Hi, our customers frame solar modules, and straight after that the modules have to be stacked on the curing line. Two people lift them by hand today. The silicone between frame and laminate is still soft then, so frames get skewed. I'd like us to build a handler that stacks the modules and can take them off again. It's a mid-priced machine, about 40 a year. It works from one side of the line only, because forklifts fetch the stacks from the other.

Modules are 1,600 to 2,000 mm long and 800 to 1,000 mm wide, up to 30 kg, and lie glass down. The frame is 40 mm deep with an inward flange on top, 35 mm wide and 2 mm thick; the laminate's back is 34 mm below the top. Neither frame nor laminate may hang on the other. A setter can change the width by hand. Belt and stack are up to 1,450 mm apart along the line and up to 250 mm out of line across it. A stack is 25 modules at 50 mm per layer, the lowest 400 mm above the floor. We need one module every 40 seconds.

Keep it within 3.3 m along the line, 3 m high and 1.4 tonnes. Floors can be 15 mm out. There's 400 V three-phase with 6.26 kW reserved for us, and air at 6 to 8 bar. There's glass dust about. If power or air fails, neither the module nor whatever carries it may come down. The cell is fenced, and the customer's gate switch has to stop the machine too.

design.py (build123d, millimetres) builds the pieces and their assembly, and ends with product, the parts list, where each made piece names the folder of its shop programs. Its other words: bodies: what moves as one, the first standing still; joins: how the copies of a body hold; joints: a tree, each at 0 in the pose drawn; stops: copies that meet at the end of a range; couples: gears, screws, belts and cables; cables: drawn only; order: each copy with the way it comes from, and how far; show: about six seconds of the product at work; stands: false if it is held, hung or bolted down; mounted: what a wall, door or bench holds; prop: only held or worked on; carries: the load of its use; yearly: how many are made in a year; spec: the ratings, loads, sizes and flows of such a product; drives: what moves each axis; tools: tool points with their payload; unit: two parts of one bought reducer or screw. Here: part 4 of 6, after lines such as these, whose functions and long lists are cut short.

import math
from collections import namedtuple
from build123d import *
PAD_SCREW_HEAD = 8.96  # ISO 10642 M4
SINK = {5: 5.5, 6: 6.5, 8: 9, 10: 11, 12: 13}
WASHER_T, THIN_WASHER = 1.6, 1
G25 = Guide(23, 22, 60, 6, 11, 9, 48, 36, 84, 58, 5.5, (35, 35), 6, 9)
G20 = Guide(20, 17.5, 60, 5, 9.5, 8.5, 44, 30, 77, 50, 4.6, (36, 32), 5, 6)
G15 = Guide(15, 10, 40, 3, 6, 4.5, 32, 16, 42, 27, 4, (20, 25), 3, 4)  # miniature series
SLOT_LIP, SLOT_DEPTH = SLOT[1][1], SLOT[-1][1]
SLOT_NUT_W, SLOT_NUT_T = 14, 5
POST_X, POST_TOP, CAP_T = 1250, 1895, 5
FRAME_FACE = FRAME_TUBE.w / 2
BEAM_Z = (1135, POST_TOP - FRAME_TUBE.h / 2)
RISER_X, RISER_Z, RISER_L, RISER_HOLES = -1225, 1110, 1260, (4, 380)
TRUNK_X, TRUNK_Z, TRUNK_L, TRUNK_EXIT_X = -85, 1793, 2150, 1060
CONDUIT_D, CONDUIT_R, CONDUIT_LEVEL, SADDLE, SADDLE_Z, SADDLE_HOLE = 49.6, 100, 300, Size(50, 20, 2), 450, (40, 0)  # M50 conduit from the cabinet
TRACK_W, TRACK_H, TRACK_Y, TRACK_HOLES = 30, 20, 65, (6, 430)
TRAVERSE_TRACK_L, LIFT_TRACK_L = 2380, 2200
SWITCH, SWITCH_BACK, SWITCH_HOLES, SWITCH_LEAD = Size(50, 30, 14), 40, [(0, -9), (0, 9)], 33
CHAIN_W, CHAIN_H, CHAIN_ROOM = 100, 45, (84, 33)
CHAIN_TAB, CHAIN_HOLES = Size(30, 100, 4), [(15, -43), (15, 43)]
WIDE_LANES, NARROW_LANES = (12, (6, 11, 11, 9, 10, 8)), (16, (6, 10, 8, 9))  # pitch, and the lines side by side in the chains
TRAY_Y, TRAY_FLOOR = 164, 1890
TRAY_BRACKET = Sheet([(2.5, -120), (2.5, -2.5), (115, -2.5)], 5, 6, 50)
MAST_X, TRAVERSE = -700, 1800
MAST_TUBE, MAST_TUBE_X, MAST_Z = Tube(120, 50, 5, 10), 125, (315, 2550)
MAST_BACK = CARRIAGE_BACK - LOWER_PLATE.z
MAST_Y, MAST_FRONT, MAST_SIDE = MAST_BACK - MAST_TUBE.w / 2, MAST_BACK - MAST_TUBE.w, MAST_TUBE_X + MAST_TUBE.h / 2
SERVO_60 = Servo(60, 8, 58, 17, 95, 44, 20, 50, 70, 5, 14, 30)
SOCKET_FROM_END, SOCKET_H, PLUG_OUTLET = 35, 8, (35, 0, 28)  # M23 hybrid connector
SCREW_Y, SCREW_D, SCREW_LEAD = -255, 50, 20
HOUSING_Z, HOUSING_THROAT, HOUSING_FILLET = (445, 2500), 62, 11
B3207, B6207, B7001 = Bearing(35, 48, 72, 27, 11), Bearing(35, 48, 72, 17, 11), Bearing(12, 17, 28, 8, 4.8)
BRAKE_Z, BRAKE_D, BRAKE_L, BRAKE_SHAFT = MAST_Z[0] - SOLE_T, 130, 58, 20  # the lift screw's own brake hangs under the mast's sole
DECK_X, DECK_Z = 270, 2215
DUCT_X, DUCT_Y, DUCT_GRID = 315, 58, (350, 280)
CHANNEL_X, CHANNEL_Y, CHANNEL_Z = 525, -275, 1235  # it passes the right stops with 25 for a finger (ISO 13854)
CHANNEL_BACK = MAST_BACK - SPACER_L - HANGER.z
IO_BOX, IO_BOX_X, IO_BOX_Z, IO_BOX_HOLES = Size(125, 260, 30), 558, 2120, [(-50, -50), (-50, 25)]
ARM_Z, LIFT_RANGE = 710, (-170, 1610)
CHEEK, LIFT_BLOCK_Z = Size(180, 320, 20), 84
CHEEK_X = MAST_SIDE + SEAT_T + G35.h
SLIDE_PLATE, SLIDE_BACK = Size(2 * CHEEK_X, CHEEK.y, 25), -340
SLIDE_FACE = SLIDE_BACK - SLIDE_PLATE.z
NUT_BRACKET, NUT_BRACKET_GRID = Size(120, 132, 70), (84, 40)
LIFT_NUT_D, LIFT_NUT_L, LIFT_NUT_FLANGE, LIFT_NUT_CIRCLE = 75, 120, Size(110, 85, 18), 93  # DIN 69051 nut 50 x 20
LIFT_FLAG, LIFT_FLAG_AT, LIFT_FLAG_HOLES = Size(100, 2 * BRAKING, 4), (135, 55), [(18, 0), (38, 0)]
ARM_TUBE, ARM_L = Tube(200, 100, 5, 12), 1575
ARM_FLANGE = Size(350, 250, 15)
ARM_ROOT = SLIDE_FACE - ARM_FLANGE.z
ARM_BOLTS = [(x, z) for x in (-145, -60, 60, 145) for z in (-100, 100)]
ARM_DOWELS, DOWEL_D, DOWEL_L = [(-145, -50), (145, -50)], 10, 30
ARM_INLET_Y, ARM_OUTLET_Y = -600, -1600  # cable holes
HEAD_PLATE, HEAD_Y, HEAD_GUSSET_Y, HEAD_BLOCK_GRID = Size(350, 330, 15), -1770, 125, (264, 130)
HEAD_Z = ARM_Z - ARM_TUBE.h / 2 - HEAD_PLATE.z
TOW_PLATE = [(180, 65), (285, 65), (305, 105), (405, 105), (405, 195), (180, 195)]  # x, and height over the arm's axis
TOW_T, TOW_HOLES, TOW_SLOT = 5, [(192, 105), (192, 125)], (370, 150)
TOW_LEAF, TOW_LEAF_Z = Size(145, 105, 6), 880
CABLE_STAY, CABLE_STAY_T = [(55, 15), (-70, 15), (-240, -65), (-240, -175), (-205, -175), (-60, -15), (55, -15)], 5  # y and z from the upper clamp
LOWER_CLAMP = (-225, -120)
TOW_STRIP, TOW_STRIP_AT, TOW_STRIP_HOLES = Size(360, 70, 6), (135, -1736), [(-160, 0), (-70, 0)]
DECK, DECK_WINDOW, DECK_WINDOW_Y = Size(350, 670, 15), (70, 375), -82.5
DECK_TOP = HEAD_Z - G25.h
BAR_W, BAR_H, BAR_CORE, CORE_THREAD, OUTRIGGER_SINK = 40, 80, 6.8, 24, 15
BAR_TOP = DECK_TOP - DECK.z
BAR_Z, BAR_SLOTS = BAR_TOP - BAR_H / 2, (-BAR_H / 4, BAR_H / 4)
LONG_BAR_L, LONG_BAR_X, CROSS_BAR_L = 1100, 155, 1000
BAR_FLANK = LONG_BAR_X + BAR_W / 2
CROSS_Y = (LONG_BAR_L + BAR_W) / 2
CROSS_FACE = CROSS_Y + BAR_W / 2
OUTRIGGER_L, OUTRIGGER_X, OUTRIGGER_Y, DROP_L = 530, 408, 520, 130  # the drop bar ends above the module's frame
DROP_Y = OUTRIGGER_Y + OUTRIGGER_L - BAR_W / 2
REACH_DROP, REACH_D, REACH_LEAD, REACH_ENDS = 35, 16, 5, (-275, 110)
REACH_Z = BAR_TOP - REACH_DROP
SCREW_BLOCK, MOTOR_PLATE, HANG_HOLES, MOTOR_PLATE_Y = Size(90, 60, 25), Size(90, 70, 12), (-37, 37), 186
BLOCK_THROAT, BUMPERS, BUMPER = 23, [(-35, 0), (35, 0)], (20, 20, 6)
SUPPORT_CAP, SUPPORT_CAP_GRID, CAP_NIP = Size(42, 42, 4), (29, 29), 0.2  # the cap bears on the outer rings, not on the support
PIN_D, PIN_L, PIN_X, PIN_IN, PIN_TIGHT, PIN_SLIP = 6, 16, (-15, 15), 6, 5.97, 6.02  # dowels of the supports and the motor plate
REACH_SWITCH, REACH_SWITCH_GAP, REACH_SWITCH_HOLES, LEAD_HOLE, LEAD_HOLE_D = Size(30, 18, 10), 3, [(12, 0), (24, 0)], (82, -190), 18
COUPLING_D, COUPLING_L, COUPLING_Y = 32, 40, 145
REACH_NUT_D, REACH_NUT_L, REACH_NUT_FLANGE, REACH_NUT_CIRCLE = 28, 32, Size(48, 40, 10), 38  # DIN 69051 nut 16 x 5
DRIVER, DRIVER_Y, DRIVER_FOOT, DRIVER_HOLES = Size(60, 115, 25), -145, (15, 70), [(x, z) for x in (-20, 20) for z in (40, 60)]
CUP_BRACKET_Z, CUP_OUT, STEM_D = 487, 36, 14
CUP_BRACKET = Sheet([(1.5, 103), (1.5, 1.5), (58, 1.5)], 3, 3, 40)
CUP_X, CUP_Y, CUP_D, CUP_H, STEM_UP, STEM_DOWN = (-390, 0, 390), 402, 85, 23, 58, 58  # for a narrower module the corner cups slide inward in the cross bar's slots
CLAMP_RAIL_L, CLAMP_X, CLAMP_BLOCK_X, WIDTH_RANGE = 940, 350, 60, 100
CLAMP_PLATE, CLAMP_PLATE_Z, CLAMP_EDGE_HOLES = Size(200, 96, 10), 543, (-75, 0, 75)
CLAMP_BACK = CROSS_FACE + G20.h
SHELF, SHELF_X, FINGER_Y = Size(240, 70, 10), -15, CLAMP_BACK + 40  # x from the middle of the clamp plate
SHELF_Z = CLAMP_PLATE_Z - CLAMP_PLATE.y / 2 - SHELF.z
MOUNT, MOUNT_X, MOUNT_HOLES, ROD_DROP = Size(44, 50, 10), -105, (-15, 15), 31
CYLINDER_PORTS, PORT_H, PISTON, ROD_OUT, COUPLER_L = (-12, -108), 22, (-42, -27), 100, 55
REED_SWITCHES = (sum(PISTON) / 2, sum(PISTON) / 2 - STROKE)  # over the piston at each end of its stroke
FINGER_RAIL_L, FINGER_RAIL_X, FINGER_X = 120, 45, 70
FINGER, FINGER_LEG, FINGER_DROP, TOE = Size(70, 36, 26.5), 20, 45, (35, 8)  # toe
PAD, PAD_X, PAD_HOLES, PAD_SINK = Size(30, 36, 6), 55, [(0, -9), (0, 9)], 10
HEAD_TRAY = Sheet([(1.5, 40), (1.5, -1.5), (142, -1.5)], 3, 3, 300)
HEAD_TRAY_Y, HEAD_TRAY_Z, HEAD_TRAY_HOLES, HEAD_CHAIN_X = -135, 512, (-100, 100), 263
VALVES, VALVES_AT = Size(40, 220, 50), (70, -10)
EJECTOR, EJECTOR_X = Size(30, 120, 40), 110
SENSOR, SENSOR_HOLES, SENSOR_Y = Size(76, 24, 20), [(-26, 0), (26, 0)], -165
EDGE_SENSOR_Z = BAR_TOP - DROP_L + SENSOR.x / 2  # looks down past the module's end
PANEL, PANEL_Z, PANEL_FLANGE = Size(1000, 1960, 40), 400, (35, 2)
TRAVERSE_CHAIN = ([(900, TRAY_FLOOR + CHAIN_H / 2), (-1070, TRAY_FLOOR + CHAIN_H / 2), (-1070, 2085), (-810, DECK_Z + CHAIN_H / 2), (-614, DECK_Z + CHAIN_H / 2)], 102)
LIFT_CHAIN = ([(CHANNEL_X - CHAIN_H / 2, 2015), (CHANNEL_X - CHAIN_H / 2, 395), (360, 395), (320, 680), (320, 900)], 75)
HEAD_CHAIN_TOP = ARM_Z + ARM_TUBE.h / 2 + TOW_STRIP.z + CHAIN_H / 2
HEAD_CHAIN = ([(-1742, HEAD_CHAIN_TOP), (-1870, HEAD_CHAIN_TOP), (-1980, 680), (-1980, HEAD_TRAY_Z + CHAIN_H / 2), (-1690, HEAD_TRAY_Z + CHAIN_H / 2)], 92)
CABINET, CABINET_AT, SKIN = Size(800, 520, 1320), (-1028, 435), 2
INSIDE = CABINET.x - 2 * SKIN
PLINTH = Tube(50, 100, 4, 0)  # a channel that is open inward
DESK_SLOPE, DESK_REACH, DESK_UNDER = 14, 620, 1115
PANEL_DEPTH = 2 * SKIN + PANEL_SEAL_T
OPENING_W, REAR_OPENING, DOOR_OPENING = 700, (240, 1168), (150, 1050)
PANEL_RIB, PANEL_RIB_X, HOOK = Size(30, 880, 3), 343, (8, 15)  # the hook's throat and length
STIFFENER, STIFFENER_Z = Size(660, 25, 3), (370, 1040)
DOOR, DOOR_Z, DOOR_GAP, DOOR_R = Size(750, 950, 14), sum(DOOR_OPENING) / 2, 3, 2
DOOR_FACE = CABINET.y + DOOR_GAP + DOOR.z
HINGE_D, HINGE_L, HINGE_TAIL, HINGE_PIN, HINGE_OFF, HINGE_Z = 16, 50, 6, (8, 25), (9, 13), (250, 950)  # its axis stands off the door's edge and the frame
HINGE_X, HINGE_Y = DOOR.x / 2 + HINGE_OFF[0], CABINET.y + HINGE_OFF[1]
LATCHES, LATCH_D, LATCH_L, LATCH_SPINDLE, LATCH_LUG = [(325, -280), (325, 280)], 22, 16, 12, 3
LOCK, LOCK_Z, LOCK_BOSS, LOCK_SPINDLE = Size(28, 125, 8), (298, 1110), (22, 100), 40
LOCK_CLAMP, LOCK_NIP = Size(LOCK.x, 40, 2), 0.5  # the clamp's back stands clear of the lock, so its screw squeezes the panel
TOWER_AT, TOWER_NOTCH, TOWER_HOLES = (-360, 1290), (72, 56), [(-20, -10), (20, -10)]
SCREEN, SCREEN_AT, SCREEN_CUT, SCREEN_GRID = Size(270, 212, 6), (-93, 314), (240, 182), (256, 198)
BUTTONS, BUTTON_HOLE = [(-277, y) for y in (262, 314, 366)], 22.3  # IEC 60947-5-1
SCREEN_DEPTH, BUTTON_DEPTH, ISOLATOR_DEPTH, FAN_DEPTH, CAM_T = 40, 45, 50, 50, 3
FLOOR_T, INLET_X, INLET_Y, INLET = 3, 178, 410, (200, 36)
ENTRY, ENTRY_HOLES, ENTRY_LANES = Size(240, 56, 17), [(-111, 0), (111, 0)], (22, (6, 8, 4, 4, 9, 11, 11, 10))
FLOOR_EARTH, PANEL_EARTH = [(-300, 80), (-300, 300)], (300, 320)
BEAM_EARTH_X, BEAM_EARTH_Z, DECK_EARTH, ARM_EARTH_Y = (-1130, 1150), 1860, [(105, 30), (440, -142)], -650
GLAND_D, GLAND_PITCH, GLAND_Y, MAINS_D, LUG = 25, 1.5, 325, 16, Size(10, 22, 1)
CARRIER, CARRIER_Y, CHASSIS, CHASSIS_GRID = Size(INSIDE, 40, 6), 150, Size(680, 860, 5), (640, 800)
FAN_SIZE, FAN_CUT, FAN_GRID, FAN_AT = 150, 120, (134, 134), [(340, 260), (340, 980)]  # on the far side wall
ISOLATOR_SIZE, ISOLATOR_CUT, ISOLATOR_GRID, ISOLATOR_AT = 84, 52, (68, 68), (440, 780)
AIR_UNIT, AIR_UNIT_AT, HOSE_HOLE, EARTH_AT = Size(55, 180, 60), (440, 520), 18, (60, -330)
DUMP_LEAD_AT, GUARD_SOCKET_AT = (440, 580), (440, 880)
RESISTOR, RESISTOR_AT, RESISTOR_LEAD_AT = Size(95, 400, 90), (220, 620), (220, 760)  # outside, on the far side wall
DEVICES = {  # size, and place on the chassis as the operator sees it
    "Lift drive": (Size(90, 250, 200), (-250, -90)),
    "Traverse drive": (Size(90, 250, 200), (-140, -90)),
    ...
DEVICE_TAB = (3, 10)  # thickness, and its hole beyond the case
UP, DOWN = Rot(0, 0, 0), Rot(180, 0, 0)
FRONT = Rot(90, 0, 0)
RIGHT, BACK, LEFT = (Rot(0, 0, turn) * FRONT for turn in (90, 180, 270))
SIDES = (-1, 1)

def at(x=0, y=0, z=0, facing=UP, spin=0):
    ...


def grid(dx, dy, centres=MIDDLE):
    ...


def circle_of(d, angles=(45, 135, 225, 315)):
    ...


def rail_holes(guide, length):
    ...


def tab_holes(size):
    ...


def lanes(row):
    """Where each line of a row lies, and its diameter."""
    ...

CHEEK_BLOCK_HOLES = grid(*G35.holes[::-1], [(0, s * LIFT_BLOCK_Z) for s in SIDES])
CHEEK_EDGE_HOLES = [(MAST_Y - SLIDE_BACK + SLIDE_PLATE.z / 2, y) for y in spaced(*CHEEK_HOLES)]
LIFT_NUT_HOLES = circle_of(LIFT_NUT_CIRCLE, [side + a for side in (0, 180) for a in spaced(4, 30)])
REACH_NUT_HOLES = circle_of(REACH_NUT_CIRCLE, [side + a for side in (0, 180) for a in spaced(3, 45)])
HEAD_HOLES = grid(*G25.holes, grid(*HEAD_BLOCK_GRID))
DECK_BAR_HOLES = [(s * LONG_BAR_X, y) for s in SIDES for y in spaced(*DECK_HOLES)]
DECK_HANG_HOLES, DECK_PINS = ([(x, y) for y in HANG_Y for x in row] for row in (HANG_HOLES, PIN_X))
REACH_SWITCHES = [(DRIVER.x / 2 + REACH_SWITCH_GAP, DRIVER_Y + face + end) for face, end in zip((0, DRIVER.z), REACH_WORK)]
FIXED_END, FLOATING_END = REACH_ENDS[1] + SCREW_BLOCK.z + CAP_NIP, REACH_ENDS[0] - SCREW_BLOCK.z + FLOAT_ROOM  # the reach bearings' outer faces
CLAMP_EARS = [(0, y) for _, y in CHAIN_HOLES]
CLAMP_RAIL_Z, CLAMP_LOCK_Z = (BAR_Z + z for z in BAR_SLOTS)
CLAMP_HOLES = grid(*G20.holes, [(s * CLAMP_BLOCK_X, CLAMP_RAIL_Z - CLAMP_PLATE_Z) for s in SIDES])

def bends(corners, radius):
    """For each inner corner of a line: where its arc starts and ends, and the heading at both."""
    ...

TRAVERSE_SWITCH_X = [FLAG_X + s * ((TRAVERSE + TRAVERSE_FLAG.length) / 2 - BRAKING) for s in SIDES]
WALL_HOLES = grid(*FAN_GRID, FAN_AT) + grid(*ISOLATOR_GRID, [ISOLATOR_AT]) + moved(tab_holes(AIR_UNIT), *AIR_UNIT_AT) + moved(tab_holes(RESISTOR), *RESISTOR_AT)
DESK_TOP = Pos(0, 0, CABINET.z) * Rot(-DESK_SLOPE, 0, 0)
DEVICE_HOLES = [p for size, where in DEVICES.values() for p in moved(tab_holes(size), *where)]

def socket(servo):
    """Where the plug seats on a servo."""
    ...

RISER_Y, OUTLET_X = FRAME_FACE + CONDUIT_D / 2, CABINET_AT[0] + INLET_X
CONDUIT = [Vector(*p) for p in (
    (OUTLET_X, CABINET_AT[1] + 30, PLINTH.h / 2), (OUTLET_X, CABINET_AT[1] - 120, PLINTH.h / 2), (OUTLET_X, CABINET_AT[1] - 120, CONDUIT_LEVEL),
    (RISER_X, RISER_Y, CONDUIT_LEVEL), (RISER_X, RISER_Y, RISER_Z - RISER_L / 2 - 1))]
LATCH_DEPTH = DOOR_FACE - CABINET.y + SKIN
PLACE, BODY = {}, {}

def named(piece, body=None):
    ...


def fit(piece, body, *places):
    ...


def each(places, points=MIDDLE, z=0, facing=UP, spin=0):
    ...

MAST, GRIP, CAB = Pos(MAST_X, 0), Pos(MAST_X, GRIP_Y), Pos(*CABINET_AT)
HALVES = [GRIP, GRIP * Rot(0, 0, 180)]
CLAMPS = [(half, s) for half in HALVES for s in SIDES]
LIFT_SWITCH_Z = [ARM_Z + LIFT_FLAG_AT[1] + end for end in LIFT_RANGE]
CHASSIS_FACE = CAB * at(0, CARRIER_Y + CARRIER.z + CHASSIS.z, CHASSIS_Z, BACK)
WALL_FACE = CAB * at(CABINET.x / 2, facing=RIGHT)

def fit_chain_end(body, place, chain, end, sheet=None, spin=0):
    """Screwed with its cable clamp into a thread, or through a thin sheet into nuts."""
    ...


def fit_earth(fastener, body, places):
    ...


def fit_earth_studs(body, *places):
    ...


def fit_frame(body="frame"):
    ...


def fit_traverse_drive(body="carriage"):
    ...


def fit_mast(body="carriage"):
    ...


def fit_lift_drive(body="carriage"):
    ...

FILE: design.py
def fit_slide(body="slide"):
    cheeks = fit("Slide cheek", body, MAST * at(-CHEEK_X, MAST_Y, ARM_Z, LEFT), MAST * at(CHEEK_X, MAST_Y, ARM_Z, RIGHT, 180))
    fit("Block screw", body, *each(cheeks, CHEEK_BLOCK_HOLES, CHEEK.z - SINK[10]))
    fit("Cheek screw", body, *each(cheeks, CHEEK_EDGE_HOLES, CHEEK.z - SINK[10]))
    stay = fit("Cable stay", body, MAST * at(CHEEK_X + CHEEK.z, CHANNEL_Y, ARM_Z, RIGHT))
    for screw, spot, turn in (("Cable stay screw", (0, 0), -90), ("Chain screw", LOWER_CLAMP, 180)):
        fit(screw, body, *each(fit("Cable clamp", body, *each(stay, [spot], CABLE_STAY_T, spin=turn)), CLAMP_EARS, CHAIN_TAB.z))
    plate = fit("Slide plate", body, MAST * at(0, SLIDE_BACK, ARM_Z, FRONT))
    bracket = fit("Nut bracket", body, MAST * at(0, SCREW_Y, ARM_Z))
    fit("Bracket screw", body, *each(plate, grid(*NUT_BRACKET_GRID), SLIDE_PLATE.z - SINK[12]))
    nut = fit("Lift ball nut", body, *each(bracket, z=-NUT_BRACKET.z / 2))
    fit("Lift nut screw", body, *each(nut, LIFT_NUT_HOLES, -LIFT_NUT_FLANGE.z, DOWN))
    fit("Flag screw", body, *each(fit("Lift flag", body, *each(plate, [LIFT_FLAG_AT], -LIFT_FLAG.z)), LIFT_FLAG_HOLES, facing=DOWN))
    flange = fit("Arm flange", body, *each(plate, z=SLIDE_PLATE.z))
    fit("Dowel", body, *each(flange, ARM_DOWELS, -0.6 * DOWEL_L))
    fit("Arm screw", body, *each(flange, ARM_BOLTS, ARM_FLANGE.z))
    fit("Tow plate", body, *each(flange, TOW_PLATE[:1]))
    fit("Tow leaf", body, MAST * at(LIFT_CHAIN[0][-1][0] + CHAIN_H / 2, SLIDE_FACE + TOW_LEAF.x / 2, TOW_LEAF_Z, RIGHT))
    root = fit("Arm tube", body, MAST * at(0, ARM_ROOT, ARM_Z))[0]
    fit("Arm gusset", body, *[root * Rot(0, turn, 0) * at((ARM_TUBE.h if turn % 180 else ARM_TUBE.w) / 2, facing=DOWN) for turn in (0, 90, 180, 270)])
    fit("Arm grommet", body, MAST * at(0, ARM_INLET_Y, ARM_Z - ARM_TUBE.h / 2, DOWN), MAST * at(ARM_TUBE.w / 2, ARM_OUTLET_Y, ARM_Z, RIGHT))
    fit("Arm cap", body, root * at(y=-ARM_L, facing=FRONT))
    head = fit("Head plate", body, MAST * at(0, HEAD_Y, HEAD_Z))
    fit("Head gusset", body, *[head[0] * Rot(0, 0, turn) * at(ARM_TUBE.w / 2, s * HEAD_GUSSET_Y, HEAD_PLATE.z, FRONT) for turn in (0, 180) for s in SIDES])
    fit("Reach block", body, *each(head, grid(*HEAD_BLOCK_GRID), -G25.h, spin=90))
    fit("Head screw", body, *each(head, HEAD_HOLES, HEAD_PLATE.z - SINK[6]))
    strip = fit("Tow strip", body, MAST * at(*TOW_STRIP_AT, ARM_Z + ARM_TUBE.h / 2))
    fit("Tow screw", body, *each(flange, TOW_HOLES, TOW_T))
    fit("Strip screw", body, *each(strip, TOW_STRIP_HOLES, TOW_STRIP.z))
    driver = fit("Reach bracket", body, GRIP * at(0, DRIVER_Y, REACH_Z, BACK))
    fit("Reach bracket screw", body, *each([GRIP * at(0, DRIVER_Y, HEAD_Z)], DRIVER_HOLES, -DRIVER_FOOT[0], DOWN))
    fit("Reach nut screw", body, *each(fit("Reach ball nut", body, *driver), REACH_NUT_HOLES, -REACH_NUT_FLANGE.z, DOWN))
    chain = MAST * at(HEAD_CHAIN_X, spin=90)
    fit("Head chain loop", body, chain)
    fit("Head chain run", "gripper", chain)
    fit_chain_end(body, chain, HEAD_CHAIN, 0, spin=180)
    fit_chain_end("gripper", chain, HEAD_CHAIN, -1, HEAD_TRAY, spin=180)


def fit_in_slots(faces, points):
    """M6 screws and slot nuts under a 3 mm lug; the slots run along x."""
    fit("Slot nut", "gripper", *each(faces, points, spin=90))
    fit("Lug screw", "gripper", *each(faces, points, CUP_BRACKET.t))


def fit_gripper(body="gripper"):
    deck = fit("Gripper deck", body, GRIP * at(z=BAR_TOP))
    rails = fit("Reach rail", body, *each(deck, [(s * HEAD_BLOCK_GRID[0] / 2, 0) for s in SIDES], DECK.z, spin=90))
    fit("Reach rail screw", body, *each(rails, rail_holes(G25, DECK.y), G25.rail_h - G25.sink))
    fit("Deck screw", body, *each(deck, DECK_BAR_HOLES, DECK.z - SINK[6]))
    fit("Support screw", body, *each(deck, DECK_HANG_HOLES, DECK.z - SINK[6]))
    fit("Slot nut", body, *each(deck, DECK_BAR_HOLES))
    supports = fit("Screw support", body, *[GRIP * at(0, y, REACH_Z, facing) for y, facing in zip(REACH_ENDS, (BACK, FRONT))])
    fit("Support dowel", body, *each(deck, DECK_PINS, -PIN_IN))
    fit("Reach buffer", body, *each(supports, BUMPERS))
    screw = fit("Reach ball screw", "reach screw", GRIP * at(z=REACH_Z, facing=BACK))
    fit("Reach bearing inner", "reach screw", *fit("Reach bearing outer", body, *[screw[0] * at(z=FIXED_END - k * B7001.width) for k in (2, 1)]))
    fit("Floating bearing inner", "reach screw", *fit("Floating bearing outer", body, *each(screw, z=FLOATING_END)))
    fit("Reach lock nut", "reach screw", *each(screw, z=FLOATING_END, facing=DOWN), *each(screw, z=FIXED_END))
    fit("Support cap screw", body, *each(fit("Support cap", body, *each(screw, z=FIXED_END)), grid(*SUPPORT_CAP_GRID), SUPPORT_CAP.z))
    fit("Reach switch screw", body, *each(fit("Reach switch", body, *each(deck, REACH_SWITCHES, DECK.z)), REACH_SWITCH_HOLES, REACH_SWITCH.z))
    fit("Coupling", "reach screw", GRIP * at(0, COUPLING_Y, REACH_Z, BACK))
    motor = fit("Reach motor", body, *each(fit("Motor plate", body, GRIP * at(0, MOTOR_PLATE_Y, REACH_Z, BACK)), z=MOTOR_PLATE.z))
    fit("Reach rotor", "reach screw", *motor)
    fit("Reach motor screw", body, *each(motor, circle_of(SERVO_60.circle), SERVO_60.flange_t))
    fit("Servo plug", body, motor[0] * socket(SERVO_60) * at(spin=-90))
    fit("Long bar", body, *each(HALVES, [(LONG_BAR_X, 0)], BAR_Z, spin=90))
    cross = fit("Cross bar", body, *each(HALVES, [(0, -CROSS_Y)], BAR_Z))
    fit("Frame screw", body, *each(each(cross, facing=FRONT), grid(2 * LONG_BAR_X, BAR_H / 2)))
    rails = fit("Clamp rail", body, *each(HALVES, [(0, -CROSS_FACE)], CLAMP_RAIL_Z, FRONT))
    fit("Nut strip", body, *each(rails, z=-SLOT_LIP - SLOT_NUT_T))
    fit("Clamp rail screw", body, *each(rails, rail_holes(G20, CLAMP_RAIL_L), G20.rail_h - G20.sink))
    fit("Outrigger", body, GRIP * at(OUTRIGGER_X, OUTRIGGER_Y, BAR_TOP + BAR_W / 2, LEFT, 180))
    nuts = fit("Slot nut", body, *each(deck, [(OUTRIGGER_X + x, CROSS_Y) for x in BAR_SLOTS], spin=90))
    fit("Outrigger screw", body, *each(nuts, z=BAR_W - OUTRIGGER_SINK))
    fit("Drop bar", body, GRIP * at(OUTRIGGER_X, DROP_Y, BAR_TOP, RIGHT, -90))
    fit("Drop screw", body, *each(deck, [(OUTRIGGER_X + x, DROP_Y) for x in BAR_SLOTS], BAR_W / 2))
    brackets = fit("Cup bracket", body, *each(HALVES, [(x, -LONG_BAR_L / 2) for x in CUP_X], CUP_BRACKET_Z, spin=90), *each(HALVES, [(BAR_FLANK, s * CUP_Y) for s in SIDES], CUP_BRACKET_Z))
    fit_in_slots(each(brackets, z=BAR_Z - CUP_BRACKET_Z, facing=RIGHT), [(0, z) for z in BAR_SLOTS])
    stems = fit("Cup stem", body, *each(brackets, [(CUP_OUT, 0)]))
    fit("Stem nut", body, *each(stems, z=CUP_BRACKET.t))
    fit("Suction cup", body, *each(stems, z=-STEM_DOWN))
    tray = fit("Head tray", body, GRIP * at(BAR_FLANK, HEAD_TRAY_Y, HEAD_TRAY_Z))
    fit_in_slots(each(tray, z=CLAMP_RAIL_Z - HEAD_TRAY_Z, facing=RIGHT), [(y, 0) for y in HEAD_TRAY_HOLES])
    sensors = fit("Photo sensor", body, GRIP * at(-BAR_FLANK, SENSOR_Y, CLAMP_RAIL_Z, LEFT), GRIP * at(OUTRIGGER_X - BAR_H / 2, DROP_Y, EDGE_SENSOR_Z, LEFT, 90))
    fit_in_slots(sensors, SENSOR_HOLES)
    valves = fit("Valve terminal", body, *each(deck, [VALVES_AT], facing=DOWN))
    ejectors = fit("Vacuum ejector", body, *each(HALVES, [(EJECTOR_X, 0)], BAR_TOP, DOWN))
    fit("Valve screw", body, *each(valves, tab_holes(VALVES), DEVICE_TAB[0]), *each(ejectors, tab_holes(EJECTOR), DEVICE_TAB[0]))
    fit("Solar module", body, GRIP * at(z=PANEL_Z))


def fit_clamp(number, half, s):
    body, jaw = f"clamp {number}", f"finger {number}"
    middle = half * Pos(s * CLAMP_X, 0)
    plate = fit("Clamp plate", body, middle * at(0, -CLAMP_BACK, CLAMP_PLATE_Z, FRONT))
    fit("Clamp block", body, *[middle * at(k * CLAMP_BLOCK_X, -CROSS_FACE, CLAMP_RAIL_Z, FRONT) for k in SIDES])
    fit("Clamp block screw", body, *each(plate, CLAMP_HOLES, CLAMP_PLATE.z - SINK[5]))
    lock = fit("Lock spacer", "gripper", *fit("Slot nut", "gripper", middle * at(-s * WIDTH_RANGE / 2, -CROSS_FACE, CLAMP_LOCK_Z, FRONT, 90)))
    fit("Lock screw", "gripper", *each(fit("Lock washer", "gripper", *each(lock, z=G20.h + CLAMP_PLATE.z)), z=WASHER_T))
    fit("Clamp shelf", body, middle * Pos(0, -FINGER_Y, SHELF_Z + SHELF.z / 2) * Rot(0, 90 - 90 * s, 0))
    line = middle * at(y=-FINGER_Y, z=SHELF_Z, spin=90 - 90 * s)
    fit("Shelf screw", body, *each([middle], [(x, -CLAMP_BACK - CLAMP_PLATE.z / 2) for x in CLAMP_EDGE_HOLES], SHELF_Z, DOWN))
    fit("Mount screw", body, *each([line], [(MOUNT_X + MOUNT.z / 2, y) for y in MOUNT_HOLES], SHELF.z))
    mount = fit("Cylinder mount", body, line * at(MOUNT_X, 0, -ROD_DROP, RIGHT))
    fit("Piston rod", jaw, *fit("Cylinder", body, *each(mount, spin=-90 * s)))
    fit("Nose nut", body, *each(mount, z=MOUNT.z))
    rail = fit("Finger rail", body, line * at(FINGER_RAIL_X, facing=DOWN))
    fit("Finger rail screw", body, *each(rail, rail_holes(G15, FINGER_RAIL_L), G15.rail_h - G15.sink))
    fit("Finger block", jaw, line * at(FINGER_X, facing=DOWN))
    finger = fit("Finger", jaw, line * at(FINGER_X, 0, -G15.h))
    fit("Finger screw", jaw, *each(finger, grid(*G15.holes), -FINGER.z, DOWN))
    coupler = fit("Rod coupler", jaw, line * at(FINGER_X - FINGER.x / 2, 0, -ROD_DROP, RIGHT))
    fit("Rod nut", jaw, *each(coupler, z=-COUPLER_L, facing=DOWN))
    pad = fit("Finger pad", jaw, *each(finger, [(PAD_X, 0)], TOE[1] - FINGER_DROP))
    fit("Pad screw", jaw, *each(pad, PAD_HOLES, PAD.z - (PAD_SINK - PAD_SCREW_HEAD) / 2))

def fit_cabinet(body="frame"):
    plinth = [CAB * at(0, CABINET.y / 2, PLINTH.h / 2, spin=turn) for turn in (0, 180)]
    rails = fit("Long plinth", body, *each(plinth, [(0, -CABINET.y / 2)], facing=BACK))
    fit("Plinth grommet", body, *each(rails[1:], [(-INLET_X, 0)], facing=DOWN))
    fit("Short plinth", body, *each(plinth, [(CABINET.x / 2, 0)], facing=LEFT))
    fit("Cabinet floor", body, CAB * at(z=PLINTH.h))
    fit("Left wall", body, CAB * at(-CABINET.x / 2, facing=RIGHT))
    fit("Right wall", body, CAB * at(INSIDE / 2, facing=RIGHT))
    rear = fit("Panel seal", body, *each(fit("Panel frame", body, CAB * at(y=PANEL_DEPTH, facing=FRONT)), z=SKIN))
    fit("Cover frame", body, CAB * at(spin=90))
    fit("Desk", body, CAB * at(spin=90))
    panel = fit("Service panel", body, CAB * at(y=SKIN, facing=FRONT))
    fit("Panel rib", body, *[CAB * at(s * PANEL_RIB_X, SKIN, REAR_OPENING[0], RIGHT) for s in SIDES])
    fit("Panel stiffener", body, *[CAB * at(0, SKIN + STIFFENER.y / 2, z) for z in STIFFENER_Z])
    locks = fit("Panel lock", body, *[panel[0] * at(0, z, SKIN, spin=turn) for z, turn in zip(LOCK_Z, (180, 0))])
    fit("Lock clamp screw", body, *each(fit("Lock clamp", body, *locks), z=-PANEL_DEPTH - LOCK_NIP - LOCK_CLAMP.z, facing=DOWN))
    fit("Cam screw", body, *each(fit("Lock cam", body, *each(locks, [(0, LOCK_SPINDLE)], -PANEL_DEPTH - CAM_T)), facing=DOWN))
    tower = fit("Signal tower", body, *each(rear, [TOWER_AT]))
    desk = [CAB * DESK_TOP]
    fit("Touch panel screw", body, *each(fit("Touch panel", body, *each(desk, [SCREEN_AT])), grid(*SCREEN_GRID), -SKIN, DOWN))
    fit("Push button", body, *each(desk, BUTTONS[:2]))
    fit("Emergency stop", body, *each(desk, BUTTONS[2:]))
    fit("Nose nut", body, *each(desk, BUTTONS, -SKIN, DOWN), *each(fit("Guard socket", body, WALL_FACE * at(*GUARD_SOCKET_AT)), z=-SKIN, facing=DOWN))
    fit("Chassis carrier", body, *each([CHASSIS_FACE], [(0, s * CHASSIS_GRID[1] / 2) for s in SIDES], -CHASSIS.z - CARRIER.z))
    fit("Chassis", body, CHASSIS_FACE * at(z=-CHASSIS.z))
    fit("Chassis screw", body, *each([CHASSIS_FACE], grid(*CHASSIS_GRID)))
    for device, (_, where) in DEVICES.items():
        fit(device, body, CHASSIS_FACE * at(*where))
    fit("Device screw", body, *each([CHASSIS_FACE], DEVICE_HOLES, DEVICE_TAB[0]))
    floor = [CAB * at(z=PLINTH.h + FLOOR_T)]
    fit_earth("Earth screw", body, [CHASSIS_FACE * at(*EARTH_AT)])
    fit_earth_studs(body, *each(floor, FLOOR_EARTH, spin=-90), CAB * at(-PANEL_EARTH[0], SKIN, PANEL_EARTH[1], BACK, 90))
    fit("Entry screw", body, *each(fit("Cable entry", body, *each(floor, [(0, INLET_Y)])), ENTRY_HOLES, ENTRY.z))
    fit("Cable gland", body, *each(fit("Gland nut", body, *each(floor, [(-INLET_X, GLAND_Y)], -FLOOR_T, DOWN)), z=-FLOOR_T, facing=DOWN))
    fit("Filter fan", body, WALL_FACE * at(*FAN_AT[0]))
    fit("Outlet filter", body, WALL_FACE * at(*FAN_AT[1]))
    fit("Isolator", body, WALL_FACE * at(*ISOLATOR_AT))
    fit("Air unit", body, WALL_FACE * at(*AIR_UNIT_AT))
    fit("Braking resistor", body, WALL_FACE * at(*RESISTOR_AT))
    fit("Clinch nut", body, *each([WALL_FACE], WALL_HOLES, -SKIN, DOWN), *each(tower, TOWER_HOLES, -SKIN, DOWN))
    fit("Cabinet screw", body, *each([WALL_FACE], WALL_HOLES, DEVICE_TAB[0]), *each(tower, TOWER_HOLES, DEVICE_TAB[0]))


def fit_door(body="door"):
    door = fit("Cabinet cover", body, CAB * at(0, DOOR_FACE, DOOR_Z, FRONT, 180))
    fit("Door seal", body, CAB * at(y=CABINET.y, facing=BACK))
    fit("Hinge socket", body, *each(fit("Hinge pin", "frame", *[CAB * at(HINGE_X, HINGE_Y, z, spin=-90) for z in HINGE_Z]), spin=-90))
    fit_earth_studs(body, CAB * at(PANEL_EARTH[0], DOOR_FACE - SKIN, PANEL_EARTH[1], FRONT))
    for n, lock in enumerate(fit("Door lock", body, *each(door, LATCHES, facing=DOWN)), 1):
        fit("Nose nut", body, lock * at(z=-SKIN, facing=DOWN))
        fit("Door lock insert", f"door lock {n}", lock)
        fit("Cam screw", f"door lock {n}", *each(fit("Lock cam", f"door lock {n}", lock * at(z=-LATCH_DEPTH - CAM_T, spin=-90)), facing=DOWN))


def fit_bonding():
    fit_earth("Earth screw", "frame", [at(x, FRAME_FACE, BEAM_EARTH_Z, BACK, -90) for x in BEAM_EARTH_X])
    fit_earth("Earth screw", "carriage", [MAST * at(*spot, DECK_Z, spin=turn) for spot, turn in zip(DECK_EARTH, (-90, 180))])
    fit_earth("Earth screw", "slide", [MAST * at(0, ARM_EARTH_Y, ARM_Z - ARM_TUBE.h / 2, DOWN, -90)])


fit_frame()
fit_traverse_drive()
fit_mast()
fit_lift_drive()
fit_slide()
fit_gripper()
for clamp_number, clamp in enumerate(CLAMPS, 1):
    fit_clamp(clamp_number, *clamp)
fit_cabinet()
fit_door()
fit_bonding()


# ---- Cables and hoses
BEND = 3.2  # least bend radius, in diameters
SERVO_CABLE, SMALL_SERVO_CABLE, BUS_CABLE, LEAD = (11, "#1c1c1c rubber"), (9, "#1c1c1c rubber"), (8, "#303030 rubber"), (4, "#303030 rubber")
MAINS_CABLE, POWER_WIRE, CONTROL_WIRE, EARTH_WIRE = (MAINS_D, "black rubber"), (9, "black rubber"), (6, "blue plastic"), (6, "green plastic")
AIR_HOSE, AIR_TUBE = (10, "#20406a plastic"), (6, "black plastic")
Way = namedtuple("Way", "entry strand wide narrow")  # a line's place in the cable entry, in the trunk, in the traverse chain and in the two others
EARTH_WAY, BUS_WAY, REACH_WAY, AIR_WAY = Way(0, 1, 0, 0), Way(1, 6, 5, 2), Way(4, 4, 3, 3), Way(7, 0, 4, 1)
TRAVERSE_WAY, LIFT_WAY, SWITCH_WAYS = Way(5, 3, 1, None), Way(6, 7, 2, None), (Way(2, 2, None, None), Way(3, 5, None, None))
TRUNK_PITCH, TRUNK_R, STACK = 14, 50, 11
LOOM_Y, TRUNK_Y = CABINET_AT[1] + INLET_Y, RISER_Y + TRAY_BRACKET.t
TRUNK = [CONDUIT[0] + Vector(0, 120, 0), *CONDUIT[1:-1], Vector(RISER_X, TRUNK_Y, TRUNK_Z), Vector(TRUNK_X + TRUNK_L / 2 + 15, TRUNK_Y, TRUNK_Z)]
DUCT_Z, DUCT_LANE_X, DUCT_EXIT_X = DECK_Z + CHAIN_H / 2, 440, 487
DROP_X, UNDER_ARM_Z = CHEEK_X + CHEEK.z + CABLE_STAY_T + CHAIN_H / 2 - CHAIN_TAB.z, ARM_Z + LOWER_CLAMP[1]
VALVE_FACE, UNDER_BARS, OVER_BARS = BAR_TOP - VALVES.z, BAR_TOP - BAR_H - 7, BAR_TOP + 9


def points(place, *spots):
    return [(place * Pos(*spot)).position for spot in spots]


def cable(kind, *legs):
    """A line through corners, rounded at each. A leg is a body, its corners and, in a chain, the chain's radius."""
    d, finish = kind
    stations = [(leg[0], Vector(corner), leg[2] if len(leg) > 2 else BEND * d) for leg in legs for corner in leg[1]]
    corners = [station[1] for station in stations]
    through = [(stations[0][0], corners[0], (corners[1] - corners[0]).normalized())]
    for k, (body, _, radius) in enumerate(stations[1:-1]):
        start, into, end, out = bends(corners[k:k + 3], radius)[0]
        for spot, heading in ((start, into), (end, out)):
            if (spot - through[-1][1]).length > 1:
                through.append((body, spot, heading))
    through.append((stations[-1][0], corners[-1], (corners[-1] - corners[-2]).normalized()))
    return {"d": d, "finish": finish, "through": [[body, [round(v, 2) for v in spot], [round(v, 4) for v in heading]] for body, spot, heading in through]}


def trunk(way, start):
    """Legs from a point in the cabinet through the cable entry, the conduit, the riser and the trunking, as one of eight strands."""
    aside = Vector(TRUNK_PITCH * bool(way.strand), 0, 0).rotate(Axis.Y, 360 / 7 * way.strand)
    x = CABINET_AT[0] + lanes(ENTRY_LANES)[way.entry][0]
    legs = [("frame", [*start, (x, LOOM_Y, 2 * PLINTH.h), (x, LOOM_Y, TRUNK[0].Z + aside.Z), TRUNK[0] + aside])]
    for corner, (_, into, _, out) in zip(TRUNK[1:], bends(TRUNK, 0)):
        inward = (out - into * out.dot(into)).normalized()
        mitre = aside - into * (aside.dot(into + out) / into.dot(into + out))
        legs.append(("frame", [corner + mitre], (CONDUIT_R if corner in CONDUIT else TRUNK_R) - aside.dot(inward)))
        aside = mitre - out * mitre.dot(out)
    return [*legs, ("frame", [TRUNK[-1] + aside])]


def last_corner(legs):
    return legs[-1][1][-1]


def tray_lane(way):
    return TRAY_Y + lanes(WIDE_LANES)[way.wide][0]


def chain_lane(way):
    return lanes(NARROW_LANES)[way.narrow][0]


def terminal(device, x=0, y=0):
    """A terminal on a device's front, and the corner where its wire joins the loom."""
    size, where = DEVICES[device]
    spot = points(CHASSIS_FACE, (where[0] + x, where[1] + y, size.z))[0]
    return [spot, Vector(spot.X, LOOM_Y, spot.Z)]


def plug(number):
    return points(PLACE[f"Servo plug-{number}"], PLUG_OUTLET)[0]


def traverse_chain(way, z):
    """From that height up through the tray's window, and through the traverse chain."""
    (chain, radius), y = TRAVERSE_CHAIN, tray_lane(way)
    inside = [(x, y, level) for x, level in chain]
    return ("frame", [(TRUNK_EXIT_X, y, z), (TRUNK_EXIT_X, y, chain[0][1]), inside[0]]), ("carriage", inside[1:], radius)


def to_carriage(way, start):
    legs = trunk(way, start)
    return *legs, *traverse_chain(way, last_corner(legs).Z)


def through_duct(way):
    return (DUCT_LANE_X, tray_lane(way)), (DUCT_LANE_X, 0), (DUCT_EXIT_X, -75)


def lift_chain(way):
    """Through the lift chain and both clamps of the cable stay."""
    (lift, radius), y = LIFT_CHAIN, CHANNEL_Y + chain_lane(way)
    crest = lift[-1][1] + 65
    return (("carriage", points(MAST, (lift[0][0], y, lift[0][1] + 70))), ("slide", points(MAST, *[(x, y, z) for x, z in lift[1:]]), radius),
            ("slide", points(MAST, (lift[-1][0], y, crest), (DROP_X, y, crest), (DROP_X, y, UNDER_ARM_Z - chain_lane(way)))))


def to_gripper(way, *over_deck):
    """From the cable deck through the lift chain, the arm and the head chain."""
    (head, radius), lane, step = HEAD_CHAIN, chain_lane(way), (way.narrow - BUS_WAY.narrow) * STACK
    x = HEAD_CHAIN_X + lane
    out = points(MAST, *[(x, y, z) for y, z in head])
    deck = points(MAST, *[(*spot, DUCT_Z - step * bool(k)) for k, spot in enumerate((*over_deck, (DUCT_EXIT_X, CHANNEL_Y + lane)))])
    arm = points(MAST, (DROP_X, ARM_INLET_Y + step, UNDER_ARM_Z - lane), (0, ARM_INLET_Y + step, UNDER_ARM_Z - lane), (0, ARM_INLET_Y + step, ARM_Z + step),
                 (0, ARM_OUTLET_Y, ARM_Z + step), (x, ARM_OUTLET_Y, ARM_Z + step), (x, ARM_OUTLET_Y, HEAD_CHAIN_TOP))
    return ("carriage", deck), *lift_chain(way), ("slide", arm), ("slide", out[:-2], radius), ("gripper", out[-2:], radius)


def under_deck(way, y):
    """From the head chain's end inward, under the right long bar."""
    return (HEAD_CHAIN_X + chain_lane(way), y, HEAD_CHAIN[0][-1][1]), (BAR_FLANK + 25, y, UNDER_BARS - 9)


def axis_cables():
    traverse, lift, reach = plug(1), plug(2), plug(3)
    box_y, (valve_x, _) = CHANNEL_BACK + IO_BOX.z, VALVES_AT
    air = points(WALL_FACE, (*AIR_UNIT_AT, 0), (*AIR_UNIT_AT, -120))
    lines = [
        cable(SERVO_CABLE, *to_carriage(TRAVERSE_WAY, terminal("Traverse drive", 0, -90)), ("carriage", [
            *points(MAST, (190, tray_lane(TRAVERSE_WAY), DUCT_Z), (190, DUCT_Y, DUCT_Z)), (traverse.X, DUCT_Y, traverse.Z), traverse])),
        cable(SERVO_CABLE, *to_carriage(LIFT_WAY, terminal("Lift drive", 0, -90)), ("carriage", [
            *points(MAST, (230, tray_lane(LIFT_WAY), DUCT_Z), (230, lift.Y, DUCT_Z)), (lift.X, lift.Y, DUCT_Z), lift])),
        cable(SMALL_SERVO_CABLE, *to_carriage(REACH_WAY, terminal("Reach drive", 0, -55)), *to_gripper(REACH_WAY, *through_duct(REACH_WAY)), ("gripper", [
            *points(GRIP, *under_deck(REACH_WAY, 150), (reach.X - MAST_X, 150, UNDER_BARS - 9)), reach - Vector(0, 45, 0), reach])),
        cable(AIR_HOSE, *to_carriage(AIR_WAY, air), *to_gripper(AIR_WAY, *through_duct(AIR_WAY)),
              ("gripper", points(GRIP, *under_deck(AIR_WAY, 62), (valve_x, 62, UNDER_BARS - 9), (valve_x, 62, VALVE_FACE)))),
        cable(BUS_CABLE, *to_carriage(BUS_WAY, terminal("PLC", -10, -20)), ("carriage", points(
            MAST, *[(x + STACK, y, DUCT_Z) for x, y in through_duct(BUS_WAY)[:2]], (IO_BOX_X + 35, -85, DUCT_Z), (IO_BOX_X + 35, box_y, DUCT_Z)))),
        cable(BUS_CABLE, ("carriage", points(MAST, (IO_BOX_X, box_y, DUCT_Z), (IO_BOX_X, box_y + 45, DUCT_Z))), *to_gripper(BUS_WAY, (DUCT_EXIT_X, box_y + 45)),
              ("gripper", points(GRIP, *under_deck(BUS_WAY, 78), (valve_x, 78, UNDER_BARS - 9), (valve_x, 78, VALVE_FACE)))),
    ]
    for k, (s, way, x, z) in enumerate(zip(SIDES, SWITCH_WAYS, TRAVERSE_SWITCH_X, LIFT_SWITCH_Z)):
        legs, y, past, over = trunk(way, terminal("PLC", -30 - 15 * k, -20)), TRACK_Y - SWITCH_LEAD, s * (TRAVERSE_TRACK_L / 2 + 5), POST_TOP + 3
        round_tray = [(past, TRUNK_Y, BEAM_Z[1] - 10), (past, TRUNK_Y, over), (past, y, over), (x, y, over), (x, y, POST_TOP + TRACK_H)]
        lines.append(cable(LEAD, *(legs if s > 0 else legs[:-1]), ("frame", round_tray)))
        level, inside = IO_BOX_Z - 80 + 20 * k, MAST_TUBE_X - SWITCH_LEAD
        lines.append(cable(LEAD, ("carriage", points(MAST, (IO_BOX_X, box_y, level), (IO_BOX_X, box_y + 25, level), (inside, box_y + 25, level),
                                                     (inside, MAST_BACK - 8, level), (inside, MAST_BACK - 8, z), (inside, MAST_FRONT - TRACK_H, z)))))
    # The brake's lead runs down inside the mast, past the foot bearing's housing and round the front of the sole
    level, beside, low, brake_z = IO_BOX_Z - 40, SCREW_Y + 40, HOUSING_Z[0], BRAKE_Z - BRAKE_L / 2
    lines.append(cable(LEAD, ("carriage", points(
        MAST, (IO_BOX_X, box_y, level), (IO_BOX_X, box_y + 25, level), (inside - 10, box_y + 25, level), (inside - 10, beside, level), (inside - 10, beside, low + 95),
        (inside, beside, low + 55), (inside, beside, low - 95), (inside, MAST_FRONT - 12, low - 95), (inside, MAST_FRONT - 12, brake_z), (inside, SCREW_Y, brake_z),
        (BRAKE_D / 2, SCREW_Y, brake_z)))))
    return lines


def gripper_lines():
    lines, (valve_x, _), port_z, stem_top = [], VALVES_AT, SHELF_Z - ROD_DROP, CUP_BRACKET_Z + STEM_UP
    for number, ((half, s), valve_y) in enumerate(zip(CLAMPS, (-104, -76, -48, -20)), 1):
        for k, (port, kind) in enumerate(zip((CYLINDER_PORTS[0], *REED_SWITCHES, CYLINDER_PORTS[1]), (AIR_TUBE, LEAD, LEAD, AIR_TUBE))):
            x, port_x = s * (LONG_BAR_X + 12 - 8 * k), s * (CLAMP_X + MOUNT_X + port)
            start = points(GRIP, (valve_x + 12 - 8 * k, valve_y + 7 * k, VALVE_FACE), (valve_x + 12 - 8 * k, valve_y + 7 * k, UNDER_BARS))
            clip = points(half, (x, -CUP_Y - 50, UNDER_BARS))[0]
            lines.append(cable(kind, ("gripper", [*start, (clip.X, start[0].Y, UNDER_BARS), clip]),
                               (f"clamp {number}", points(half, (port_x, -CROSS_FACE, port_z), (port_x, PORT_H - FINGER_Y, port_z)))))
    for half in HALVES:
        end_y, level = LONG_BAR_L / 2 - CUP_OUT, BAR_TOP - 22
        for s in SIDES:
            for x, y, crest, lane in ((CUP_X[2], end_y, BAR_TOP - 10, EJECTOR_X), (BAR_FLANK + CUP_OUT, CUP_Y, OVER_BARS, EJECTOR_X + 9)):
                lines.append(cable(AIR_TUBE, ("gripper", points(half, (x, s * y, stem_top), (x, s * y, crest), (lane, s * y, OVER_BARS + 3),
                                                                (lane, s * (y - 45), level), (lane, s * EJECTOR.y / 2, level)))))
        lines.append(cable(AIR_TUBE, ("gripper", points(half, (0, -end_y, stem_top), (0, -end_y, level), (EJECTOR_X - 9, -CUP_Y, level), (EJECTOR_X - 9, -EJECTOR.y / 2, level)))))
        for kind, y in ((AIR_TUBE, 24), (AIR_TUBE, 34), (LEAD, 44)):  # supply, blow-off, vacuum switch
            ejector = points(half, (EJECTOR_X, 0, BAR_TOP - EJECTOR.z))[0] + Vector(0, y, 0)
            valve = points(GRIP, (valve_x - 8 + math.copysign(5, ejector.X - MAST_X), y, VALVE_FACE))[0]
            lines.append(cable(kind, ("gripper", [valve, *[(p.X, p.Y, VALVE_FACE - 24) for p in (valve, ejector)], ejector])))
    flank, drop, low = -BAR_FLANK - SENSOR.z / 2, OUTRIGGER_X - (BAR_H + SENSOR.z) / 2, UNDER_BARS - 7
    lines.append(cable(LEAD, ("gripper", points(GRIP, (flank, SENSOR_Y, CLAMP_RAIL_Z - SENSOR.y / 2), (flank, SENSOR_Y, low), (valve_x - 8, 12, low), (valve_x - 8, 12, VALVE_FACE)))))
    lines.append(cable(LEAD, ("gripper", points(GRIP, (drop, DROP_Y, EDGE_SENSOR_Z + SENSOR.x / 2), (drop, DROP_Y, OVER_BARS), (drop, CROSS_Y, OVER_BARS), (92, CROSS_Y, OVER_BARS),
                                                (92, CUP_Y + 50, OVER_BARS), (92, DECK.y / 2, VALVE_FACE - 16), (valve_x + 8, 12, VALVE_FACE - 16), (valve_x + 8, 12, VALVE_FACE)))))
    for s, (x, y) in zip(SIDES, REACH_SWITCHES):
        lane, high, low = LEAD_HOLE[0] + 3 * s, DECK_TOP + REACH_SWITCH.z / 2, BAR_TOP - VALVES.z / 2
        lines.append(cable(LEAD, ("gripper", points(GRIP, (x + REACH_SWITCH.x, y, high), (lane, y, high), (lane, LEAD_HOLE[1], high), (lane, LEAD_HOLE[1], low),
                                                    (lane, VALVES_AT[1] - VALVES.y / 2, low)))))
    return lines


def cabinet_wires():
    def behind(place, spot, depth):
        return points(place, (*spot, -depth), (*spot, -depth - 60))

    desk = CAB * DESK_TOP
    buttons = [behind(desk, spot, BUTTON_DEPTH) for spot in BUTTONS]
    supply, load = (behind(WALL_FACE, (ISOLATOR_AT[0], ISOLATOR_AT[1] + 14 * s), ISOLATOR_DEPTH) for s in SIDES)
    gland = PLACE["Cable gland-1"].position
    pairs = [
        (MAINS_CABLE, [(gland.X, LOOM_Y + 250, 40), (gland.X, gland.Y, 40), (gland.X, gland.Y, supply[1].Z)], supply),
        (POWER_WIRE, load, terminal("Breaker", 0, 25)),
        (POWER_WIRE, terminal("Breaker", -15, -25), terminal("Mains filter", -15, 80)),
        (POWER_WIRE, terminal("Mains filter", 15, 80), terminal("Contactor", 0, 22)),
        (POWER_WIRE, terminal("Contactor", -16, -22), terminal("Lift drive", 0, 95)),
        (POWER_WIRE, terminal("Contactor", 0, -22), terminal("Traverse drive", 0, 95)),
        (POWER_WIRE, terminal("Contactor", 16, -22), terminal("Reach drive", 0, 60)),
        (POWER_WIRE, terminal("Lift drive", -25, 70), points(WALL_FACE, (*RESISTOR_LEAD_AT, 0), (*RESISTOR_LEAD_AT, -45), (INLET_Y, RESISTOR_LEAD_AT[1], -45))),
        (POWER_WIRE, terminal("Traverse drive", 25, 70), terminal("Lift drive", 25, 70)),
        (POWER_WIRE, terminal("Breaker", 20, -25), terminal("Power supply", 0, 40)),
        (CONTROL_WIRE, terminal("Power supply", 0, -40), terminal("Terminal block", -62, 8)),
        (CONTROL_WIRE, terminal("Terminal block", 50, 8), terminal("PLC", 55, -20)),
        (CONTROL_WIRE, terminal("Terminal block", -48, 8), terminal("Safety relay", 10, -30)),
        (CONTROL_WIRE, terminal("Terminal block", -25, -8), behind(WALL_FACE, (FAN_AT[0][0] + 52, FAN_AT[0][1] + 52), FAN_DEPTH)),
        (CONTROL_WIRE, terminal("Safety relay", -10, 0), terminal("Contactor", 18, 0)),
        (CONTROL_WIRE, terminal("Safety relay", -10, -30), terminal("Reach drive", 10, 30)),
        (CONTROL_WIRE, terminal("Reach drive", -10, 30), terminal("Traverse drive", 10, 30)),
        (CONTROL_WIRE, terminal("Traverse drive", -10, 30), terminal("Lift drive", 10, 30)),
        (CONTROL_WIRE, terminal("PLC", -60, 5), terminal("Reach drive", 10, 0)),
        (CONTROL_WIRE, terminal("Reach drive", -10, 0), terminal("Traverse drive", 10, 0)),
        (CONTROL_WIRE, terminal("Traverse drive", -10, 0), terminal("Lift drive", 10, 0)),
        (CONTROL_WIRE, terminal("PLC", -30, 22), behind(desk, SCREEN_AT, SCREEN_DEPTH)),
        (CONTROL_WIRE, terminal("PLC", 0, 22), buttons[0]),
        (CONTROL_WIRE, terminal("Safety relay", 12, 30), buttons[1]),
        (CONTROL_WIRE, terminal("Safety relay", 0, 30), buttons[2]),
        (CONTROL_WIRE, terminal("PLC", 55, 22), [*behind(PLACE["Signal tower-1"], (0, 0), 0), *points(CAB, (TOWER_AT[0] + 30, CARRIER_Y + 80, DESK_UNDER))]),
        (CONTROL_WIRE, terminal("Terminal block", -62, -8), terminal("Lift drive", 0, -40)),
        (CONTROL_WIRE, terminal("Terminal block", -34, 8), terminal("Traverse drive", 0, -40)),
        (CONTROL_WIRE, terminal("Terminal block", -20, 8), terminal("Reach drive", 0, -28)),
        (CONTROL_WIRE, terminal("Terminal block", 20, 8), terminal("Guard relay", 10, -30)),
        (CONTROL_WIRE, terminal("Guard relay", 0, 30), behind(WALL_FACE, GUARD_SOCKET_AT, BUTTON_DEPTH / 2)),
        (CONTROL_WIRE, terminal("Guard relay", -10, 15), terminal("Safety relay", 10, 15)),
        (CONTROL_WIRE, terminal("Safety relay", 10, 0), terminal("PLC", 20, 22)),
        (CONTROL_WIRE, terminal("Safety relay", 10, -15), terminal("PLC", -10, 0)),
        (CONTROL_WIRE, terminal("Safety relay", -10, -15), behind(WALL_FACE, DUMP_LEAD_AT, 0)),
    ]
    return [cable(kind, ("frame", [*start, *end[::-1]])) for kind, start, end in pairs]


def earth_wires():
    """From the mains cable's earth at the isolator to the terminal block, from there to each lug, and on through the chains to mast and arm."""
    def lug(number, rise=None):
        return points(PLACE[f"Earth lug-{number}"], (0, LUG.y, 4), (0, LUG.y + 30, 4), *([(0, LUG.y + 30, rise)] if rise else []))

    def bar(x, out=None):
        spot, corner = terminal("Terminal block", x, -8)
        return [spot, spot + Vector(0, out, 0) if out else corner]

    pairs = [
        (points(WALL_FACE, *[(ISOLATOR_AT[0] + 18, ISOLATOR_AT[1], -ISOLATOR_DEPTH - out) for out in (0, 100)]), bar(-10, 240)),
        (bar(5, 30), lug(1, 80)), (bar(35, 91), lug(3, 80)), (lug(2, 80), lug(4, 78)),
    ]
    slack = points(CAB, (PANEL_EARTH[0] - 150, INLET_Y + 50, 2 * PLINTH.h), (PANEL_EARTH[0], INLET_Y + 50, 2 * PLINTH.h))
    deck, lane = lug(9), chain_lane(EARTH_WAY)
    return [
        *[cable(EARTH_WIRE, ("frame", [*start, *end[::-1]])) for start, end in pairs],
        cable(EARTH_WIRE, ("frame", [*bar(60), *slack]), ("door", lug(5, 60)[::-1])),
        cable(EARTH_WIRE, *trunk(EARTH_WAY, bar(-44))[:-1], ("frame", lug(6)[::-1])),
        cable(EARTH_WIRE, ("frame", lug(7)), *traverse_chain(EARTH_WAY, BEAM_EARTH_Z),
              ("carriage", [*points(MAST, (DECK_EARTH[0][0] + LUG.y + 30, tray_lane(EARTH_WAY), DUCT_Z)), *lug(8)[::-1]])),
        cable(EARTH_WIRE, ("carriage", [deck[0], (deck[0].X, CHANNEL_Y + lane, deck[0].Z)]), *lift_chain(EARTH_WAY),
              ("slide", [*points(MAST, (DROP_X, ARM_EARTH_Y, UNDER_ARM_Z - lane)), *lug(10)[::-1]])),
    ]


# ---- Joins and the order of assembly
X, Y, Z = Vector(1, 0, 0), Vector(0, 1, 0), Vector(0, 0, 1)
CLINCHED = dict(zip(named("Clinch nut"), ["Right wall"] * len(WALL_HOLES) + ["Panel frame"] * len(TOWER_HOLES)))


def joined(first, second, how="weld"):
    """Shares the copies of the first piece out evenly among those of the second."""
    many, few = named(first), [n for piece in second.split(", ") for n in named(piece)]
    return [[name, few[k * len(few) // len(many)], how] for k, name in enumerate(many)]


def joins():
    """The welds are MAG fillets; seats and cabinet panels are stitch-welded, and the earth studs stud-welded."""
    posts, tubes = "Left post, Right post", "Left mast tube, Right mast tube"
    welds = [("Jack pad", "Floor plate"), ("Jack collar", "Jack pad"), ("Stop pad", posts), ("Foot", posts), ("Foot gusset", "Foot"), ("Foot gusset", posts), ("Post cap", posts),
             *[(beam, post) for beam in ("Lower beam", "Upper beam") for post in posts.split(", ")],
             ("Traverse seat", "Lower beam, Upper beam"), ("Rack seat", "Upper beam"), ("Tray bracket", "Chain tray"),
             *[(piece, tube) for piece in ("Lower carriage plate", "Upper carriage plate", "Mast sole", "Mast tie", "Top plate") for tube in tubes.split(", ")],
             ("Top gusset", tubes), ("Top gusset", "Top plate"), ("Lift seat", tubes), ("Drive rib", "Upper carriage plate"), ("Cable deck", "Right mast tube"),
             ("Channel hanger", "Chain channel"), ("Stay packer", "Chain channel"), ("Stay packer", "Channel stay"), ("Tow leaf", "Tow plate"),
             *[(piece, "Arm tube") for piece in ("Arm flange", "Arm gusset", "Arm cap", "Head plate", "Head gusset")], ("Arm gusset", "Arm flange"), ("Head gusset", "Head plate"),
             ("Short plinth", "Long plinth-1"), ("Short plinth", "Long plinth-2"), ("Long plinth", "Cabinet floor"), ("Short plinth", "Cabinet floor"),
             ("Short plinth", "Right wall, Left wall"), ("Long plinth", "Panel frame, Cover frame"), ("Tension lug", "Top plate"),
             ("Panel rib", "Service panel"), ("Panel stiffener", "Service panel"), ("Hinge pin", "Cover frame"), ("Hinge socket", "Cabinet cover"),
             *[(piece, wall) for piece in ("Cabinet floor", "Panel frame", "Cover frame", "Desk", "Chassis carrier") for wall in ("Left wall", "Right wall")]]
    others = [("Cover end", "Belt cover", "glue"), ("Dowel", "Slide plate", "press"), ("Support dowel", "Gripper deck", "press"), ("Reducer input", "Traverse rotor", "clamp"),
              ("Coupling", "Reach ball screw", "clamp"), ("Coupling", "Reach rotor", "clamp"), ("Brake hub", "Lift ball screw", "clamp")]
    others += [("Conduit saddle", "Conduit", "clamp"), ("Panel seal", "Panel frame", "glue"), ("Door seal", "Cabinet cover", "glue")]
    others += [(*pair, "snap") for pair in (("Arm grommet", "Arm tube"), ("Plinth grommet", "Long plinth-2"), ("Edge guard", "Chain tray"),
                                            ("Riser lid", "Riser"), ("Trunking lid", "Trunking"))]
    others += [(nut, sheet, "press") for nut, sheet in CLINCHED.items()]
    welds += zip(named("Earth stud"), ("Cabinet floor", "Cabinet floor", "Service panel", "Cabinet cover"))
    return [join for pair in welds + others for join in joined(*pair)]


def heading(name, way):
    place = PLACE[name]
    return [round(v, 4) + 0 for v in points(place, way)[0] - place.position]


def put(*pieces, on=None, way=None, own=Z, travel=120):
    """Steps for these pieces in turn. Each comes from `way`, or else along its own axis."""
    steps = []
    for piece in pieces:
        ways = {}
        for name in named(piece, on):
            ways.setdefault(tuple(way or heading(name, own)), []).append(name)
        steps += [{"put": names, "from": list(side), "travel": travel} for side, names in ways.items()]
    return steps


def unit(names, way, travel=150):
    return [{"put": names, "from": list(way), "travel": travel}]


def group(name, *steps, way=Z, travel=300, path=None):
    """Built on the bench, then brought in."""
    return [{"group": name, "steps": sum(steps, [])}, {"put": [f"@{name}"], **({"path": path} if path else {"from": list(way), "travel": travel})}]


def stop_steps(stop, screw, buffer):
    return put(stop, own=Y) + put(screw, buffer, travel=80)
